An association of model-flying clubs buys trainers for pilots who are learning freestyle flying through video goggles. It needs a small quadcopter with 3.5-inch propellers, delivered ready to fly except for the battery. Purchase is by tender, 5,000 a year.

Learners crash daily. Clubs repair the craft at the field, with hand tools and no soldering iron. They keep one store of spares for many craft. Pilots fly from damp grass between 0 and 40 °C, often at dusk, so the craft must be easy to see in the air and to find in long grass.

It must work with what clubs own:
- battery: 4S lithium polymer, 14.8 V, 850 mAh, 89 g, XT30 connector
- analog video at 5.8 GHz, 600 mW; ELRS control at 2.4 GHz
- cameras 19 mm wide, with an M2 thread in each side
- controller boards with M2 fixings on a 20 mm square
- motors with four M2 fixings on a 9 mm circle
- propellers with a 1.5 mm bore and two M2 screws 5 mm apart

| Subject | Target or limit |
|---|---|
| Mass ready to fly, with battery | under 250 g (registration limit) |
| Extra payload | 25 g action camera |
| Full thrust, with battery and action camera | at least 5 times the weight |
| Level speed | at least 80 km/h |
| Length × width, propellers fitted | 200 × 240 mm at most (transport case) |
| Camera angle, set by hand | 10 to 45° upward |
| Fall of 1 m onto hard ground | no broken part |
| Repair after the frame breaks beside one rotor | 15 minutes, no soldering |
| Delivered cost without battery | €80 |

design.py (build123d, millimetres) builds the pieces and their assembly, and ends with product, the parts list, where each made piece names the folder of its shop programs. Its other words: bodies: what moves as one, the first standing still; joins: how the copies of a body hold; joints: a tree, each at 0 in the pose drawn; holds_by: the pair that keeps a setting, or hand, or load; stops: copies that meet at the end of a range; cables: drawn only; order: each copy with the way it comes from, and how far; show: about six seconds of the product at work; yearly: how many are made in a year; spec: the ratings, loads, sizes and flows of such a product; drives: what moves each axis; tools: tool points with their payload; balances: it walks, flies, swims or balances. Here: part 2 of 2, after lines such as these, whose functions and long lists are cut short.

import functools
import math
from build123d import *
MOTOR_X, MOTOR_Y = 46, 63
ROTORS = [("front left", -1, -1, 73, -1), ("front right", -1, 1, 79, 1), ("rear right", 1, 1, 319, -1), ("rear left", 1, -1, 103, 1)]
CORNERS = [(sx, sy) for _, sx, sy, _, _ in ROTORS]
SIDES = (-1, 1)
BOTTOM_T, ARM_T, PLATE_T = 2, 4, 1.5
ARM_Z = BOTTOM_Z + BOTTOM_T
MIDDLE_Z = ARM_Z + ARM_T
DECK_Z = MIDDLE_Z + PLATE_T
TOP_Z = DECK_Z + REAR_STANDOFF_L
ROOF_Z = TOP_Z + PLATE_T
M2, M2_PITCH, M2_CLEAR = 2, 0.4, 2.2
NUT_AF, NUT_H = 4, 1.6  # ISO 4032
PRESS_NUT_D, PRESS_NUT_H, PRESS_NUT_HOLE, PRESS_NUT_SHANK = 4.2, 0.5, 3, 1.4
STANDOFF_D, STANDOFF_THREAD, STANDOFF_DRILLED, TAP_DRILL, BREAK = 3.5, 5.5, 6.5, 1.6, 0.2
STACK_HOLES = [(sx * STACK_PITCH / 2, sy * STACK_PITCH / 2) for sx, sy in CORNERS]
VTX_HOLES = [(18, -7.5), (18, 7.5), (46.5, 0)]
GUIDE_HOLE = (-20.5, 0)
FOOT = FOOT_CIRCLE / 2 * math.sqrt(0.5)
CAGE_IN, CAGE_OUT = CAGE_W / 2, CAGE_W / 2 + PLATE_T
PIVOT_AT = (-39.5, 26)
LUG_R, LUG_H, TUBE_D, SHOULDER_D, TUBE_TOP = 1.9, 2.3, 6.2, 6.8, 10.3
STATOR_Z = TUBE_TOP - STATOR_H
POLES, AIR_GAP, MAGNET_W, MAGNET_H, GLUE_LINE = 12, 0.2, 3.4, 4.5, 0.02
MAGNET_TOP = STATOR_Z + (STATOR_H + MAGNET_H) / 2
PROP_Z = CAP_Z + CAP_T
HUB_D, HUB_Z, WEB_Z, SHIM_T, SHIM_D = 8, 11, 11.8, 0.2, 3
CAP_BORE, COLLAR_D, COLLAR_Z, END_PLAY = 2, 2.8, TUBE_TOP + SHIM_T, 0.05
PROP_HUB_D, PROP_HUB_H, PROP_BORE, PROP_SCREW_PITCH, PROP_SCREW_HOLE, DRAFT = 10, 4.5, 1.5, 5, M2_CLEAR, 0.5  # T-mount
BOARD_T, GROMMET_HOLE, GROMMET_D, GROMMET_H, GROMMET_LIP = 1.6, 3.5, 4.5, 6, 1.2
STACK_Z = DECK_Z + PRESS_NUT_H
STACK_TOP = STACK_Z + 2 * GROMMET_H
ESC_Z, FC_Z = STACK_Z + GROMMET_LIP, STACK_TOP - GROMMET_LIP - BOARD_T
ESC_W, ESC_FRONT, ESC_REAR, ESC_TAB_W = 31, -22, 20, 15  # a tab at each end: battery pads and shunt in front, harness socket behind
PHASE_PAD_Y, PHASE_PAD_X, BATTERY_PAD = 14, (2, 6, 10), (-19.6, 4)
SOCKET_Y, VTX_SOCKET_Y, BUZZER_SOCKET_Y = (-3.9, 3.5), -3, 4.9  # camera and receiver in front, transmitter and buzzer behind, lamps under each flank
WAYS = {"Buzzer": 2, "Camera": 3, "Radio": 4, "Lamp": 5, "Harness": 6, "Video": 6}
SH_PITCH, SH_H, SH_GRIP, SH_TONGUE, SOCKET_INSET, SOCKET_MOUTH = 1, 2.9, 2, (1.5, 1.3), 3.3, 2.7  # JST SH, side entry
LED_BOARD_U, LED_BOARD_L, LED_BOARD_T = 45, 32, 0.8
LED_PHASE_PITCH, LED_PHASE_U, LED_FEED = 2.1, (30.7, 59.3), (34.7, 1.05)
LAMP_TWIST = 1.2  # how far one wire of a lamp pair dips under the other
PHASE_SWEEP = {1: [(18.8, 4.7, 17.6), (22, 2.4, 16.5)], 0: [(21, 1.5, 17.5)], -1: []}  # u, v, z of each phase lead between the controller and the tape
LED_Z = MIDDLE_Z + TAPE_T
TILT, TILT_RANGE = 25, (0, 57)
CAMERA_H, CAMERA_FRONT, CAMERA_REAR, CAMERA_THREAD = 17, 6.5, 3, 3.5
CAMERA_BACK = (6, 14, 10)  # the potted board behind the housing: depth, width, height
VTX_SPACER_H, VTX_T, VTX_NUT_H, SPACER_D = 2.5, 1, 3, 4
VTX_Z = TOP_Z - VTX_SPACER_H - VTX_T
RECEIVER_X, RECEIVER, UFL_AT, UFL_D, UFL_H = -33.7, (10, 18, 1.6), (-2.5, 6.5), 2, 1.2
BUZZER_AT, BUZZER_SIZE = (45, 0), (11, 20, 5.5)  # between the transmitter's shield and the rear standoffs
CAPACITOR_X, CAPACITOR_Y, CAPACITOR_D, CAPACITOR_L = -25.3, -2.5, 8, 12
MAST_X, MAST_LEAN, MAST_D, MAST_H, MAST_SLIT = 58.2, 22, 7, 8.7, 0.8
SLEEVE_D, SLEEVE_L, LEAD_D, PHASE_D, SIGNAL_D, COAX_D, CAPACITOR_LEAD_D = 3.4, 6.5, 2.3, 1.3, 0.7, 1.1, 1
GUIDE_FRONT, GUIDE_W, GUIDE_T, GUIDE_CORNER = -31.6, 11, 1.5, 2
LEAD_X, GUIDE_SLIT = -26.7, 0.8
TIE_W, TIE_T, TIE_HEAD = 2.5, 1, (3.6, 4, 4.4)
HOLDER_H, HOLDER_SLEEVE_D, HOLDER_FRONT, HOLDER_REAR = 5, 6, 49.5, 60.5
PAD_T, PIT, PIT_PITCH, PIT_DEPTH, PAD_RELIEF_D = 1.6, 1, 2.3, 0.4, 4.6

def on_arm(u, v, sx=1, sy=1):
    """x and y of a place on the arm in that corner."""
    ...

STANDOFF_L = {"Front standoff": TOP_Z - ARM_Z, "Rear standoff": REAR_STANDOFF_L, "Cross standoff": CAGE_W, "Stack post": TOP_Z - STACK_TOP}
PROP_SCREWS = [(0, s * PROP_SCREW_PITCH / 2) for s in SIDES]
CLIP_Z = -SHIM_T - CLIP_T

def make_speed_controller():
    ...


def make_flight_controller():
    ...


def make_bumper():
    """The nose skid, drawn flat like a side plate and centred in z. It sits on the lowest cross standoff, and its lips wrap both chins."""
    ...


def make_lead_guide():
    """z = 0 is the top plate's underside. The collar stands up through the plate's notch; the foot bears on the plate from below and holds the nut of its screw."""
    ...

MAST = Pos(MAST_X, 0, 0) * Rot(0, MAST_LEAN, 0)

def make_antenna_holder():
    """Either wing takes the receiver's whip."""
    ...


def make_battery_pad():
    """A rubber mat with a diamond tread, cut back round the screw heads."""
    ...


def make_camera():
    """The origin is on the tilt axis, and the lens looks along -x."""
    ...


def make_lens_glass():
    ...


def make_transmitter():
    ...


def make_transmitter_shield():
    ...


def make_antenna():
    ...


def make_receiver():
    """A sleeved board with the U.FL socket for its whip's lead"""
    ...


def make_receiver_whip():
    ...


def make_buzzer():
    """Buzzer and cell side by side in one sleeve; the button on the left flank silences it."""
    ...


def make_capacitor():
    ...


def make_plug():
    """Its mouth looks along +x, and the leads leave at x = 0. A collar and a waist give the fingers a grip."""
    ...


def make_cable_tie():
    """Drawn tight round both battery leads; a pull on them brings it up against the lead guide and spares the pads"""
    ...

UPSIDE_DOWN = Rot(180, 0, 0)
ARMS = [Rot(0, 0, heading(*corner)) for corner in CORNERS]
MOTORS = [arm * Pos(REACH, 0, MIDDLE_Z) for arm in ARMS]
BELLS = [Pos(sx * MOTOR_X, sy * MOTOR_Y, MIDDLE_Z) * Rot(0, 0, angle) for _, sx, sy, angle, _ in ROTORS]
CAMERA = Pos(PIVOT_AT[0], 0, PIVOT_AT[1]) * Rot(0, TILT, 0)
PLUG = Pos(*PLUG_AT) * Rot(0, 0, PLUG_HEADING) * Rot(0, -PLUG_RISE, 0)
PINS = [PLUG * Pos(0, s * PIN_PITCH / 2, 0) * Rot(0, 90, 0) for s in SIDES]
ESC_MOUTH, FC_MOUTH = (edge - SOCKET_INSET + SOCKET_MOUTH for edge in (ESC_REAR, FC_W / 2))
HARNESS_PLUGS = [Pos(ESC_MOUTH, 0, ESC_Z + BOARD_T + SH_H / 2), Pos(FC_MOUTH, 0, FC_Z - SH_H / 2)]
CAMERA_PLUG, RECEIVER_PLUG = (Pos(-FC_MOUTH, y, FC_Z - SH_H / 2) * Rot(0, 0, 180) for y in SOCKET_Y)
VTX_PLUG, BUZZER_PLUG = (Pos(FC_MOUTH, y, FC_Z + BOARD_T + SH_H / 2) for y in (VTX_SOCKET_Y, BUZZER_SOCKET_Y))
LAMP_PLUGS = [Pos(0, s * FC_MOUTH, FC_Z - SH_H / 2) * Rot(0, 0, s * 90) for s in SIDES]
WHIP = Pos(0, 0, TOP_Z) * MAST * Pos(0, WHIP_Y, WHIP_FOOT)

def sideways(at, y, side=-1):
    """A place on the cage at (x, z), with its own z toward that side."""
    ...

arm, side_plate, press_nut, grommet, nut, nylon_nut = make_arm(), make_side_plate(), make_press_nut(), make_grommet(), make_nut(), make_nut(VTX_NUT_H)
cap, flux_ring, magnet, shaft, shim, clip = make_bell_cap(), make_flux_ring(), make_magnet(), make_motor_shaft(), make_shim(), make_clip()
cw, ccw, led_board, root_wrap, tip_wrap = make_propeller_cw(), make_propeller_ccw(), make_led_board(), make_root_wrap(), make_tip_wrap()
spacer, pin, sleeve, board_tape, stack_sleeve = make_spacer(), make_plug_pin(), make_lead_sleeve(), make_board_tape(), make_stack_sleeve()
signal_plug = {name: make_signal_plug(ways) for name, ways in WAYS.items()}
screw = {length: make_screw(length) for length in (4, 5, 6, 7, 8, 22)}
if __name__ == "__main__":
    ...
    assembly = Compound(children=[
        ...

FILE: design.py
        *[place * Rot(0, 0, k * 360 / POLES) * Pos(0, 0, MAGNET_TOP) * magnet for place in BELLS for k in range(POLES)],  # Magnet
        *[place * shaft for place in BELLS],  # Motor shaft
        *[place * Pos(0, 0, z) * shim for place in BELLS for z in (-SHIM_T, TUBE_TOP)],  # Shim
        *[place * Pos(0, 0, CLIP_Z - END_PLAY) * clip for place in BELLS],  # Clip
        *[place * Pos(i * FOOT, j * FOOT, -ARM_T) * UPSIDE_DOWN * screw[6] for place in MOTORS for i, j in CORNERS],  # Motor screw
        *[place * Pos(0, 0, PROP_Z) * cw for place in BELLS[0::2]],  # Propeller CW
        *[place * Pos(0, 0, PROP_Z) * ccw for place in BELLS[1::2]],  # Propeller CCW
        *[place * Pos(*at, PROP_Z + PROP_HUB_H) * screw[7] for place in BELLS for at in PROP_SCREWS],  # Propeller screw
        Pos(0, 0, ESC_Z) * make_speed_controller(),  # Speed controller-1
        Pos(0, 0, FC_Z) * make_flight_controller(),  # Flight controller-1
        *[Pos(*at, 0) * place * grommet for place in (Pos(0, 0, STACK_Z), Pos(0, 0, STACK_TOP) * UPSIDE_DOWN) for at in STACK_HOLES],  # Grommet
        *[Pos(*at, z) * nut for at, z in ((STACK_HOLES[0], STACK_TOP), (STACK_HOLES[1], STACK_TOP), (GUIDE_HOLE, TOP_Z - GUIDE_T - NUT_H))],  # Nut
        *[place * Pos(LED_BOARD_U, 0, MIDDLE_Z) * board_tape for place in ARMS],  # Board tape
        *[place * Pos(LED_BOARD_U, 0, LED_Z) * led_board for place in ARMS],  # LED board
        *[place * Pos(0, 0, ARM_Z) * root_wrap for place in ARMS],  # Root wrap
        *[place * Pos(0, 0, ARM_Z) * tip_wrap for place in ARMS],  # Tip wrap
        CAMERA * make_camera(),  # Camera-1
        CAMERA * make_lens_glass(),  # Lens glass-1
        *[sideways(PIVOT_AT, s * CAGE_OUT, s) * screw[4] for s in SIDES],  # Camera screw
        sideways((0, 0), 0) * make_bumper(),  # Bumper-1
        Pos(0, 0, TOP_Z) * make_lead_guide(),  # Lead guide-1
        Pos(0, 0, TOP_Z) * make_antenna_holder(),  # Antenna holder-1
        Pos(0, 0, TOP_Z) * MAST * make_antenna(),  # Antenna-1
        Pos(0, 0, ROOF_Z) * make_battery_pad(),  # Battery pad-1
        Pos(0, 0, VTX_Z) * make_transmitter(),  # Transmitter-1
        Pos(0, 0, VTX_Z) * make_transmitter_shield(),  # Transmitter shield-1
        *[Pos(*at, VTX_Z + VTX_T) * spacer for at in VTX_HOLES],  # Spacer
        *[Pos(*at, ROOF_Z) * screw[8] for at in VTX_HOLES],  # Transmitter screw
        *[Pos(*at, VTX_Z - VTX_NUT_H) * nylon_nut for at in VTX_HOLES],  # Nylon nut
        Pos(RECEIVER_X, 0, ARM_Z) * make_receiver(),  # Receiver-1
        WHIP * make_receiver_whip(),  # Receiver whip-1
        Pos(*BUZZER_AT, DECK_Z) * make_buzzer(),  # Buzzer-1
        sideways((CAPACITOR_X, ARM_Z + CAPACITOR_D / 2), CAPACITOR_Y) * make_capacitor(),  # Capacitor-1
        PLUG * make_plug(),  # Battery plug-1
        *[place * pin for place in PINS],  # Plug pin
        *[place * UPSIDE_DOWN * sleeve for place in PINS],  # Lead sleeve
        Pos(LEAD_X, 0, TOP_Z - GUIDE_T) * make_cable_tie(),  # Cable tie-1
        *[place * signal_plug["Harness"] for place in HARNESS_PLUGS],  # Harness plug
        RECEIVER_PLUG * signal_plug["Radio"],  # Radio plug-1
        VTX_PLUG * signal_plug["Video"],  # Video plug-1
        CAMERA_PLUG * signal_plug["Camera"],  # Camera plug-1
        *[place * signal_plug["Lamp"] for place in LAMP_PLUGS],  # Lamp plug
        BUZZER_PLUG * signal_plug["Buzzer"],  # Buzzer plug-1
    ])


# ---------------------------------------------------------------- product
def copies(name, *numbers):
    return [f"{name}-{n}" for n in numbers]


def of_motor(name, k, each):
    """The copies of a piece of which motor k has so many."""
    return copies(name, *range((k - 1) * each + 1, k * each + 1))


def thread(start, end, male=False):
    return {"male": male, "d": M2, "pitch": M2_PITCH, "from": list(start), "to": list(end)}


def made(folder, material, finish, **more):
    return {"folder": folder, "material": material, "finish": finish, **more}


def bought(name, material, finish, **more):
    return {"bought": name, "material": material, "finish": finish, **more}


def button_screw(length, locked=True):
    """The lock is a dry, fused nylon patch: adhesive patches crack polycarbonate and ABS. A screw in a nylon nut needs none."""
    return bought(f"button head socket screw M2 x {length}, class 10.9" + ", with nylon patch to DIN 267-28" * locked, "alloy steel 42CrMo4", "blackened steel",
                  threads=[thread((0, 0, 0), (0, 0, -length), True)])


def pillar(name):
    length = STANDOFF_L[name]
    ends = [(0, STANDOFF_THREAD), (length, length - STANDOFF_THREAD)] if length > 2 * STANDOFF_DRILLED else [(0, length)]
    return made(name.lower().replace(" ", "_"), ALUMINIUM, "#141416 anodised", threads=[thread((0, 0, a), (0, 0, b)) for a, b in ends])


def cable(d, finish, *points):
    """A lead through points (x, y, z); a fourth item names the body, if that is not the frame."""
    places = [Vector(*p[:3]) for p in points]
    steps = [(b - a).normalized() for a, b in zip(places, places[1:])]
    ways = [(a + b).normalized() for a, b in zip(steps[:1] + steps, steps + steps[-1:])]
    return {"d": d, "finish": finish, "through": [[(*p[3:], "frame")[0], [round(v, 2) for v in p[:3]], [round(v, 3) for v in w]] for p, w in zip(points, ways)]}


def ribbon(finishes, *points):
    """Signal wires side by side in y, at a plug's pitch."""
    return [cable(SIGNAL_D, finish, *[(x, y + (k - (len(finishes) - 1) / 2) * SH_PITCH, *rest) for x, y, *rest in points]) for k, finish in enumerate(finishes)]


def out_of(plug):
    return spot(plug, SH_GRIP, 0, 0), spot(plug, SH_GRIP + 0.8, 0, 0)


def into_camera(y):
    return [(*spot(CAMERA, CAMERA_REAR + CAMERA_BACK[0] + x, y, 0), "camera") for x in (1.5, 0)]


def spot(place, x, y, z):
    return tuple((place * Pos(x, y, z)).position)


def arm_cables(sx, sy):
    """Three phases from the speed controller to the LED board and from there to the stator, and the board's 12 V pair."""
    at = lambda u, v, z: (*on_arm(u, v, sx, sy), z)
    board, pad = LED_Z + LED_BOARD_T, ESC_Z + BOARD_T + PHASE_D / 2
    leads = []
    for k, x in zip((1, 0, -1), PHASE_PAD_X):
        sweep = [at(u, v, z) for u, v, z in PHASE_SWEEP[k]]
        leads.append(cable(PHASE_D, BLACK, (sx * x, sy * PHASE_PAD_Y, pad), (sx * (x + 1.6), sy * (ESC_W / 2 + 0.4), pad), *sweep, at(25, k * PHASE_D, STACK_Z + 0.8),
                           at(28, k * 1.6, STACK_Z + 0.2), at(LED_PHASE_U[0], k * LED_PHASE_PITCH, board + PHASE_D / 2)))
        leads.append(cable(PHASE_D, BLACK, at(LED_PHASE_U[1], k * LED_PHASE_PITCH, board + PHASE_D / 2), at(64, k * PHASE_D, board + PHASE_D / 2),
                           at(69.5, k * PHASE_D, board + 1.5), at(72.6, k * PHASE_D, MIDDLE_Z + STATOR_Z - 1.6)))
    plus = sx * sy  # the side of the board's 12 V pad: all four boards are alike, so on two arms the pair takes a half twist
    for k, x in ((-plus, SH_PITCH), (plus, 2 * SH_PITCH)):  # the plug's middle way is empty, and its outer ways carry 12 V
        y, z, dip = FC_MOUTH + SH_GRIP, FC_Z - SH_H / 2, 0.6 + LAMP_TWIST * (k < 0 < plus)
        leads.append(cable(SIGNAL_D, BLACK, (sx * x, sy * y, z), (sx * (x + 0.1), sy * (y + 0.7), z), (sx * (x + 2), sy * (y + 3 + k / 2), z - dip), (sx * 7.5, sy * (y + 3 + k / 2), z - 2),
                           at(21.5, k * 0.7, pad + 1), at(25, k * PHASE_D / 2, STACK_Z + 1.75), at(28, k * 0.8, STACK_Z + 0.75), at(LED_PHASE_U[0], k * LED_FEED[1], board + 0.9),
                           at(LED_FEED[0], k * LED_FEED[1], board + SIGNAL_D / 2)))
    return leads


def battery_lead(pin, side, finish, *arch):
    """From its pin in an arch to the lead guide, and down to its pad."""
    x, y = BATTERY_PAD
    return cable(LEAD_D, finish, spot(pin, 0, 0, -3), spot(pin, 0, 0, -SLEEVE_L - 1), *arch, *[(LEAD_X, side * LEAD_D / 2, z) for z in (ROOF_Z + 2, TOP_Z, TOP_Z - GUIDE_T - TIE_W, TOP_Z - 5.5)],
                 (LEAD_X + 2, side * 2.2, FC_Z - 2), (x, side * y, ESC_Z + BOARD_T + LEAD_D / 2))


def capacitor_lead(side, finish, *way):
    """A limp silicone lead from the can's end to the underside of its battery pad; it leaves the board free on its grommets."""
    z, end = ARM_Z + CAPACITOR_D / 2 + side * 1.75, CAPACITOR_Y + CAPACITOR_L / 2
    return cable(CAPACITOR_LEAD_D, finish, (CAPACITOR_X, end, z), (CAPACITOR_X + 0.2, end + 1.2, z), (CAPACITOR_X + 1.8, end + 3.1, z), *way,
                 (BATTERY_PAD[0] - 0.7, side * BATTERY_PAD[1] + 2, ESC_Z - CAPACITOR_LEAD_D / 2))


CARBON = "phenolic laminate"
ALUMINIUM, YELLOW = "aluminium 6061-T6", "#f8dc28 plastic"
BLACK, RED, WHITE, AMBER = "black rubber", "#d8392b rubber", "white rubber", "#e8b820 rubber"
CARBON_LOOK, SILVER, SMOKE = "#26272a plastic", "#b9b9bb anodised aluminium", "#747478 clear"
NUMBERS = range(1, len(ROTORS) + 1)
STATOR = "wound stator 1504, 9 teeth, 3600 rpm/V, 15 A peak"
BEARING = "ball bearing MR52ZZ 2 x 5 x 2.5"
CAMERA_UNIT = "analog FPV camera 19 mm, 5 V 0.6 W, potted, with brass M2 inserts"
TRANSMITTER = "video transmitter 5.8 GHz 600 mW, 7 to 26 V 4 W"
PLUG_UNIT = "XT30 plug, male, 30 A"
UP, DOWN, LEFT, RIGHT, ASTERN = [0, 0, 1], [0, 0, -1], [0, -1, 0], [0, 1, 0], [1, 0, 0]
MAST_WAY = [math.sin(math.radians(MAST_LEAN)), 0, math.cos(math.radians(MAST_LEAN))]
PROPELLERS = ["Propeller CW-1", "Propeller CCW-1", "Propeller CW-2", "Propeller CCW-2"]


def put(names, way=None, travel=40, **more):
    return {"put": names, **({"from": way, "travel": travel} if way else {}), **more}


def motor_joins(k):
    return [[f"Stator core-{k}", f"Motor base-{k}", "glue"], [f"Motor shaft-{k}", f"Bell cap-{k}", "press"],
            *[[f"Flux ring-{k}", f"Bell cap-{k}", kind] for kind in ("press", "glue")],  # a light press centres the ring, and retaining compound holds it
            *[[name, f"Motor base-{k}", "press"] for name in of_motor("Bearing outer ring", k, 2)],
            *[[name, f"Flux ring-{k}", "glue"] for name in of_motor("Magnet", k, POLES)],
            [f"Clip-{k}", f"Motor shaft-{k}", "snap"],
            *[[f"{tape} wrap-{k}", f"{piece}-{k}", "glue"] for tape in ("Root", "Tip") for piece in ("Arm", "LED board")],
            *[[f"Board tape-{k}", f"{piece}-{k}", "glue"] for piece in ("Arm", "LED board")]]


def motor_steps(k):
    """Each finished bell is balanced to G6.3 with a dab of epoxy putty inside its skirt; the dab is not drawn"""
    (outer_low, outer_high), (inner_low, inner_high), (shim_low, shim_high) = (of_motor(name, k, 2) for name in ("Bearing outer ring", "Bearing inner ring", "Shim"))
    angle = math.radians(ROTORS[k - 1][3])
    return [{"group": f"bell {k}", "steps": [put([f"Bell cap-{k}"]), put([f"Motor shaft-{k}"], DOWN), put([f"Flux ring-{k}"], DOWN), put(of_motor("Magnet", k, POLES), DOWN),
                                              put([shim_high], DOWN)]},
            {"group": f"motor {k}", "steps": [put([f"Motor base-{k}"]), put([outer_low, inner_low], DOWN), put([outer_high, inner_high], UP),
                                               put([f"Stator core-{k}", f"Stator winding-{k}"], UP), put([f"@bell {k}"], UP), put([shim_low], DOWN),
                                               put([f"Clip-{k}"], [-math.cos(angle), -math.sin(angle), 0], 15)]},
            put([f"@motor {k}"], UP), put(of_motor("Motor screw", k, 4), DOWN)]


product = {
    "name": "3.5-inch freestyle FPV quadcopter",
    "yearly": 5000,
    "balances": True,
    "pieces": {
        "Arm": made("arm", CARBON, CARBON_LOOK),
        "Bottom plate": made("bottom_plate", CARBON, CARBON_LOOK),
        "Middle plate": made("middle_plate", CARBON, CARBON_LOOK),
        "Top plate": made("top_plate", CARBON, CARBON_LOOK),
        "Side plate": made("side_plate", CARBON, CARBON_LOOK),
        **{name: pillar(name) for name in STANDOFF_L},
        "Motor base": made("motor_base", ALUMINIUM, SILVER, threads=[thread((i * FOOT, j * FOOT, 0), (i * FOOT, j * FOOT, LUG_H)) for i, j in CORNERS]),
        "Bell cap": made("bell_cap", ALUMINIUM, SILVER, threads=[thread((*at, PROP_Z), (*at, HUB_Z)) for at in PROP_SCREWS]),
        "Flux ring": made("flux_ring", "free-cutting steel 11SMnPb30", "#b9b9bb nickel"),
        "Motor shaft": made("motor_shaft", "stainless steel 420", "stainless steel"),
        "Propeller CW": made("propeller_cw", "PC", SMOKE),
        "Propeller CCW": made("propeller_ccw", "PC", SMOKE),
        "Bumper": made("bumper", "TPU", YELLOW),
        "Lead guide": made("lead_guide", "TPU", YELLOW),
        "Antenna holder": made("antenna_holder", "TPU", YELLOW),
        "Battery pad": made("battery_pad", "rubber EPDM", "black rubber"),
        "Speed controller": made("speed_controller", "FR4", "black plastic"),
        "Flight controller": made("flight_controller", "FR4", "black plastic"),
        "LED board": made("led_board", "FR4", "black plastic"),
        "Stator core": bought(STATOR, "electrical steel M270-35A", "#4f8a3c paint"),
        "Stator winding": bought(STATOR, "copper", "copper", grams=1.5),
        "Magnet": bought("arc magnet NdFeB N52H 4.5 x 3.4 x 0.7", "neodymium", "nickel", grams=0.08),
        "Bearing outer ring": bought(BEARING, "bearing steel 100Cr6", "steel", grams=0.13),
        "Bearing inner ring": bought(BEARING, "bearing steel 100Cr6", "steel", grams=0.07),
        "Shim": bought("shim washer 2 x 3 x 0.2", "brass C260", "brass"),
        "Clip": {"bought": "DIN6799 1.5"},
        "Press nut": bought("broaching press nut M2, knurled", "stainless steel 303", "stainless steel", threads=[thread((0, 0, -PRESS_NUT_SHANK), (0, 0, PRESS_NUT_H))]),
        "Nut": {"bought": "ISO4032 M2", "finish": "blackened steel"},
        "Nylon nut": bought("nylon hexagon nut M2, 3 long", "PA6", "white plastic", threads=[thread((0, 0, 0), (0, 0, VTX_NUT_H))]),
        "Spacer": bought("nylon spacer 2.2 x 4 x 2.5", "PA6", "black plastic"),
        # A stack screw's patch locks its upper nut or post; its press nut takes a drop of liquid thread lock
        "Arm screw": button_screw(8), "Stack screw": button_screw(22), "Frame screw": button_screw(6), "Post screw": button_screw(4), "Motor screw": button_screw(6),
        "Propeller screw": button_screw(7), "Camera screw": button_screw(4), "Guide screw": button_screw(5), "Transmitter screw": button_screw(8, False),
        "Grommet": bought("silicone damping grommet, 2.5 bore, 3.5 neck, 6.6 long", "silicone", "black rubber"),  # drawn as the nuts and posts squeeze it
        "Stack sleeve": bought("hard-drawn spacer tube 2.1 x 2.5 x 12", "stainless steel 304", "stainless steel"),
        "Board tape": bought("double-sided polyester tape 0.2", "PET", "black plastic"),
        **{name: bought("adhesive acetate cloth tape, 10 wide", "fabric", "#2c2d31 rubber") for name in ("Root wrap", "Tip wrap")},
        "Camera": bought(CAMERA_UNIT, "ABS", "#18191d plastic", grams=5.5, threads=[thread((0, s * CAGE_IN, 0), (0, s * (CAGE_IN - CAMERA_THREAD), 0)) for s in SIDES]),
        "Lens glass": bought(CAMERA_UNIT, "glass", "#15151a glass"),
        "Transmitter": bought(TRANSMITTER, "FR4", "#b5ab90 plastic", grams=2.5),
        "Transmitter shield": bought(TRANSMITTER, "nickel silver", "nickel", grams=2),
        "Antenna": bought("sleeved dipole antenna 5.8 GHz with U.FL lead", "PVC", "black rubber", grams=1),
        "Receiver": bought("ELRS 2.4 GHz nano receiver, 5 V 0.5 W", "FR4", "black plastic", grams=0.8),
        "Receiver whip": bought("sleeved whip antenna 2.4 GHz with 120 mm U.FL lead", "PVC", "black rubber", grams=0.4),
        "Buzzer": bought("self-powered buzzer 20 x 11 x 5.5 with 25 mAh lithium polymer cell and button, 5 V 0.15 W", "PBT-GF30", "black plastic", grams=2.3),
        "Capacitor": bought("low-ESR electrolytic capacitor 220 uF 35 V, 8 x 12", "aluminium 1050-H14", "black plastic", grams=1.1),
        "Battery plug": bought(PLUG_UNIT, "PA6", "#f7c230 plastic"),
        "Plug pin": bought(PLUG_UNIT, "brass C360", "gold"),
        "Lead sleeve": bought("heat-shrink sleeve 4.8, 2:1", "rubber", "black rubber"),
        "Cable tie": bought("cable tie 2.5 wide", "PA6", "black plastic"),
        **{f"{name} plug": bought(f"JST SH crimp plug, {ways} ways", "PA6", "white plastic") for name, ways in WAYS.items() if name != "Lamp"},
        "Lamp plug": bought(f"JST SH crimp plug, {WAYS['Lamp']} ways, black", "PA6", "black plastic"),
    },
    "bodies": {
        "frame": ["Bottom plate-1"],
        **{f"{name} rotor": [f"Bell cap-{k}", f"Flux ring-{k}", f"Motor shaft-{k}", f"Clip-{k}", PROPELLERS[k - 1], *of_motor("Magnet", k, POLES), *of_motor("Shim", k, 2),
                             *of_motor("Bearing inner ring", k, 2), *of_motor("Propeller screw", k, 2)] for k, (name, *_) in zip(NUMBERS, ROTORS)},
        "camera": ["Camera-1", "Lens glass-1", "Camera screw-1", "Camera screw-2"],
    },
    "joins": [
        *[join for k in NUMBERS for join in motor_joins(k)],
        *[[name, "Middle plate-1", "press"] for name in copies("Press nut", *range(1, 9))],
        ["Bumper-1", "Cross standoff-3", "press"], ["Antenna holder-1", "Rear standoff-1", "press"], ["Antenna holder-1", "Rear standoff-2", "press"],
        ["Antenna-1", "Antenna holder-1", "press"], ["Receiver whip-1", "Antenna holder-1", "press"], ["Nut-3", "Lead guide-1", "press"], ["Battery pad-1", "Top plate-1", "glue"],
        ["Capacitor-1", "Bottom plate-1", "glue"], ["Buzzer-1", "Middle plate-1", "glue"],
        ["Receiver-1", "Bottom plate-1", "glue"],  # by foam tape
        ["Lead sleeve-1", "Plug pin-1", "press"], ["Lead sleeve-2", "Plug pin-2", "press"],  # shrunk on with heat
    ],
    "joints": [
        *[{"name": name, "type": "hinge", "on": "frame", "moves": f"{name} rotor", "at": [sx * MOTOR_X, sy * MOTOR_Y, MIDDLE_Z + TUBE_TOP / 2], "axis": UP} for name, sx, sy, _, _ in ROTORS],
        {"name": "camera tilt", "type": "hinge", "on": "frame", "moves": "camera", "at": [PIVOT_AT[0], 0, PIVOT_AT[1]], "axis": RIGHT,
         "range": [angle - TILT for angle in TILT_RANGE], "holds_by": ["Camera screw-1", "Side plate-1"]},
    ],
    "stops": [{"joint": "camera tilt", "at": angle - TILT, "between": ["Camera-1", other]} for angle, other in zip(TILT_RANGE, ("Lead guide-1", "Cross standoff-2"))],
    # 2.65 mN m an ampere: 8 A steady and 15 A peak; 40,000 rpm under load.
    "drives": [{"joint": name, "by": [f"Stator core-{k}", f"Flux ring-{k}"], "rated": 0.021, "peak": 0.04, "speed": 240000} for k, (name, *_) in zip(NUMBERS, ROTORS)],
    # The payload is the pilot's 89 g pack, strapped round the top plate, and a 25 g action camera; pack and straps are left off
    "tools": [{"on": "Battery pad-1", "at": [0, 0, ROOF_Z + PAD_T], "payload_kg": 0.114}],

    # Rails
    #           There is no fuse. A 0.5 milliohm shunt in the return gives 10 mV an ampere to all four motor controllers: their comparators chop the bridges at 50 A,
    #           and they ease the throttle when the mean passes 30 A or their own sensors 100 C. The flight controller measures the pack and sounds the buzzer when it runs low.
    #   3.3 V   step-down on the speed controller, 0.1 A: the four motor controllers.
    #   5 V     step-down on the flight controller, 0.4 A of 2 A: camera, receiver, buzzer, and a 3.3 V regulator for processor, gyro and overlay.
    #           On the bench USB feeds this rail through a diode; a second diode ahead of the step-down keeps it off the battery rail.
    #   12 V    regulator on the flight controller, 0.08 A of 0.1 A: the LED boards.
    # Loads and sensors
    #   Each motor, 8 A steady and 15 A peak: three half bridges of the speed controller, by three leads to its LED board and three on to the stator.
    #     Three comparators hold the leads' back-EMF against a resistor star, which gives the rotor's angle; a rotor that gives no crossings is jammed, and is switched off.
    #     There is no encoder and no brake.
    #   Speed controller: supply out and four throttle lines in, each through 1 kilohm, by the six-wire harness. The gyro is on the flight controller, and a TVS array guards its USB pair.
    #   Camera: 5 V, ground, video. Receiver: 5 V, ground, two serial lines, and the coaxial lead to its whip at the tail.
    #   Transmitter: 14.8 V at 0.3 A, ground, video, control, and its coaxial lead.
    #   Buzzer and LED boards: a pair each, plugged into the flight controller, which switches them on the low side.
    #     The buzzer charges its cell through its pair and sounds whenever that is dead, so the flight controller opens the pair to sound it.
    # Stop: disarming or a lost link opens all bridges, and pulling the plug cuts the supply.
    "cables": [
        *[lead for corner in CORNERS for lead in arm_cables(*corner)],
        battery_lead(PINS[0], 1, RED, (-43, 12.5, 48.6), (-35, 7.2, 47.2), (-29.2, 3, 42.8)),
        battery_lead(PINS[1], -1, BLACK, (-44, 8.4, 49), (-36, 3.6, 47.6), (-29.4, 0, 43)),
        capacitor_lead(1, RED, (-21.6, 6.8, 15)), capacitor_lead(-1, BLACK, (-20.8, 6.5, 11.5), (-19.8, 4.2, 12.2), (-20.1, 1, 14.2)),
        *ribbon([RED, BLACK, WHITE, WHITE, WHITE, WHITE], *out_of(HARNESS_PLUGS[0]), (24, 0, 20.1), (24.7, 0, 21.9), (23.9, 0, 23.7), (21.8, 0, 24.4), *out_of(HARNESS_PLUGS[1])[::-1]),
        cable(SIGNAL_D, RED, spot(CAMERA_PLUG, SH_GRIP, SH_PITCH, 0), (-15.7, -5, 22.7), (-16.8, -5.8, 22.7), (-17.3, -7.6, 22.7), (-16.1, -10.8, 23.2), (-15.6, -12, 25.4), (-16.2, -10.6, 27.5),
              (-18.6, -8, 27), (-23, -6.7, 23.2), (-26, -6.6, 20.8), *into_camera(-6.5)),
        *ribbon([BLACK, AMBER], *out_of(CAMERA_PLUG * Pos(0, -SH_PITCH / 2, 0)), (-17.3, -4.1, 24), (-18, -4.8, 26.6), (-20.6, -5.1, 28.3), (-23.1, -5.1, 26.4), (-23.6, -5.1, 22.6),
                (-24.8, -5.1, 20.4), (-27.2, -5.1, 20), *into_camera(-5)),
        *ribbon([RED, BLACK, WHITE, AMBER], *out_of(RECEIVER_PLUG), (-20, 5.4, 22.6), (-24, 6.2, 20.6), (-28.6, 6.2, 16.6), (-29.8, 6.2, ARM_Z + RECEIVER[2])),
        *ribbon([WHITE, AMBER, BLACK, RED], *out_of(VTX_PLUG * Pos(0, SH_PITCH, 0)),
                *[(x, VTX_SOCKET_Y + SH_PITCH, z) for x, z in ((21, 25.7), (30, 25.2), (38.5, 25.2), (41.4, 26.4), (42.2, VTX_Z))]),
        *ribbon([RED, BLACK], *out_of(BUZZER_PLUG), *[(x, BUZZER_SOCKET_Y - SH_PITCH, z) for x, z in ((18, 25.6), (20, 23.4))], (22.6, 5.2, 18.4),
                (25.6, 6, DECK_Z + 2), (32, 6, DECK_Z + 1.8), (BUZZER_AT[0] - BUZZER_SIZE[0] / 2 + 0.1, 6, DECK_Z + 2)),
        cable(COAX_D, BLACK, (RECEIVER_X + UFL_AT[0], UFL_AT[1], ARM_Z + RECEIVER[2] + UFL_H + COAX_D / 2), (-32, 8.5, 12.6), (-27, 8.7, 15.6), (-22, 8.4, 19.4), (-16, 7, 20.2), (-10, 6.6, 20.2),
              (10, 6.6, 20.2), (20, 7.4, 21), (32, 7.6, 21.6), (44, 7, 21.6), (50.6, 5.6, 21.8), spot(WHIP, 0, 0, -2), spot(WHIP, 0, 0, 0)),
        cable(COAX_D, BLACK, (42.8, 6.2, VTX_Z - COAX_D / 2), (46, 5.2, 26), (50.5, 2, 22.8), (54.2, 0.3, 23.8), *[spot(Pos(0, 0, TOP_Z) * MAST, 0, 0, z) for z in (-HOLDER_H, 0)]),
    ],
    "order": [
        put(["Bottom plate-1"]), put(["Side plate-2"], RIGHT), put(copies("Cross standoff", 1, 2, 3), LEFT), put(copies("Frame screw", 12, 13, 14), RIGHT),
        put(["Bumper-1"], LEFT), put(["Camera-1", "Lens glass-1"], LEFT), put(["Side plate-1"], LEFT), put(copies("Frame screw", 9, 10, 11) + ["Camera screw-1"], LEFT), put(["Camera screw-2"], RIGHT),
        *[put([name], UP) for name in copies("Arm", *NUMBERS)],
        {"group": "middle deck", "steps": [put(["Middle plate-1"]), put(copies("Press nut", *range(1, 9)), UP)]}, put(["@middle deck"], UP),
        put(copies("Arm screw", *NUMBERS) + copies("Stack screw", *NUMBERS), DOWN),
        *[step for k in NUMBERS for step in motor_steps(k)],
        put(copies("Front standoff", 1, 2) + copies("Rear standoff", 1, 2) + ["Buzzer-1"], UP), put(copies("Frame screw", 1, 2, 3, 4), DOWN),
        put(["Receiver-1"], path=[[0, 0, 1.6], [-40, 0, 0]]), put(copies("Stack sleeve", *NUMBERS), UP),
        # The capacitor's leads are soldered to the speed controller on the bench; the other leads follow from above while its pads lie open.
        {"group": "lower board", "steps": [put(["Speed controller-1"]), put(copies("Grommet", 1, 2, 3, 4), UP), put(["Capacitor-1"], DOWN)]}, put(["@lower board"], UP),
        put(copies("Board tape", *NUMBERS), UP), put(copies("LED board", *NUMBERS), UP),
        # The lead guide is threaded onto the battery leads' bare ends before they are soldered; the top plate later drops over it.
        {"group": "battery lead", "steps": [put(["Battery plug-1", *copies("Plug pin", 1, 2)]), put(copies("Lead sleeve", 1, 2), list(-PLUG.x_axis.direction), 10),
                                            put(["Lead guide-1"], DOWN), put(["Nut-3"], DOWN)]}, put(["@battery lead"], UP),
        {"group": "upper board", "steps": [put(["Flight controller-1"]), put(copies("Grommet", 5, 6, 7, 8), DOWN)]}, put(["@upper board"], UP),
        put(copies("Nut", 1, 2) + copies("Stack post", 1, 2), UP),
        put(copies("Harness plug", 1, 2) + ["Video plug-1", "Buzzer plug-1"], ASTERN, 4), put(["Lamp plug-1"], LEFT, 4), put(["Lamp plug-2"], RIGHT, 4),
        *[put([name], path=[[-SH_GRIP, 0, 0], [0, s * 30, 0]]) for name, s in zip(("Camera plug-1", "Radio plug-1"), SIDES)],
        put(copies("Root wrap", *NUMBERS) + copies("Tip wrap", *NUMBERS), in_place="wound"), put(["Cable tie-1"], in_place="tied"),
        {"group": "tail", "steps": [put(["Antenna holder-1"]), put(["Receiver whip-1"], [-v for v in MAST_WAY])]}, put(["@tail"], UP),
        {"group": "top deck", "steps": [put(["Top plate-1"]), put(copies("Transmitter screw", 1, 2, 3), UP), put(copies("Spacer", 1, 2, 3), DOWN),
                                        put(["Transmitter-1", "Transmitter shield-1"], DOWN), put(copies("Nylon nut", 1, 2, 3), DOWN)]}, put(["@top deck"], UP),
        put(copies("Frame screw", 5, 6, 7, 8) + copies("Post screw", 1, 2) + ["Guide screw-1"], UP), put(["Antenna-1"], MAST_WAY), put(["Battery pad-1"], UP),
        put(PROPELLERS, UP), put(copies("Propeller screw", *range(1, 9)), UP),
    ],
    "show": [
        {"move": {"camera tilt": TILT_RANGE[0] - TILT}, "seconds": 0.7}, {"move": {"camera tilt": TILT_RANGE[1] - TILT}, "seconds": 0.9}, {"move": {"camera tilt": 0}, "seconds": 0.5},
        {"light": True, "seconds": 0.4},
        {"move": {name: sense * 360 for name, *_, sense in ROTORS}, "seconds": 1, "steady": True},
        {"move": {name: sense * 2880 for name, *_, sense in ROTORS}, "seconds": 3, "steady": True},
    ],
    "spec": {"grams": 137.0, "volts": 14.8, "mates": [["Middle plate-1", "holes 20"], ["Motor base-1", "PCD 9"]]},
}
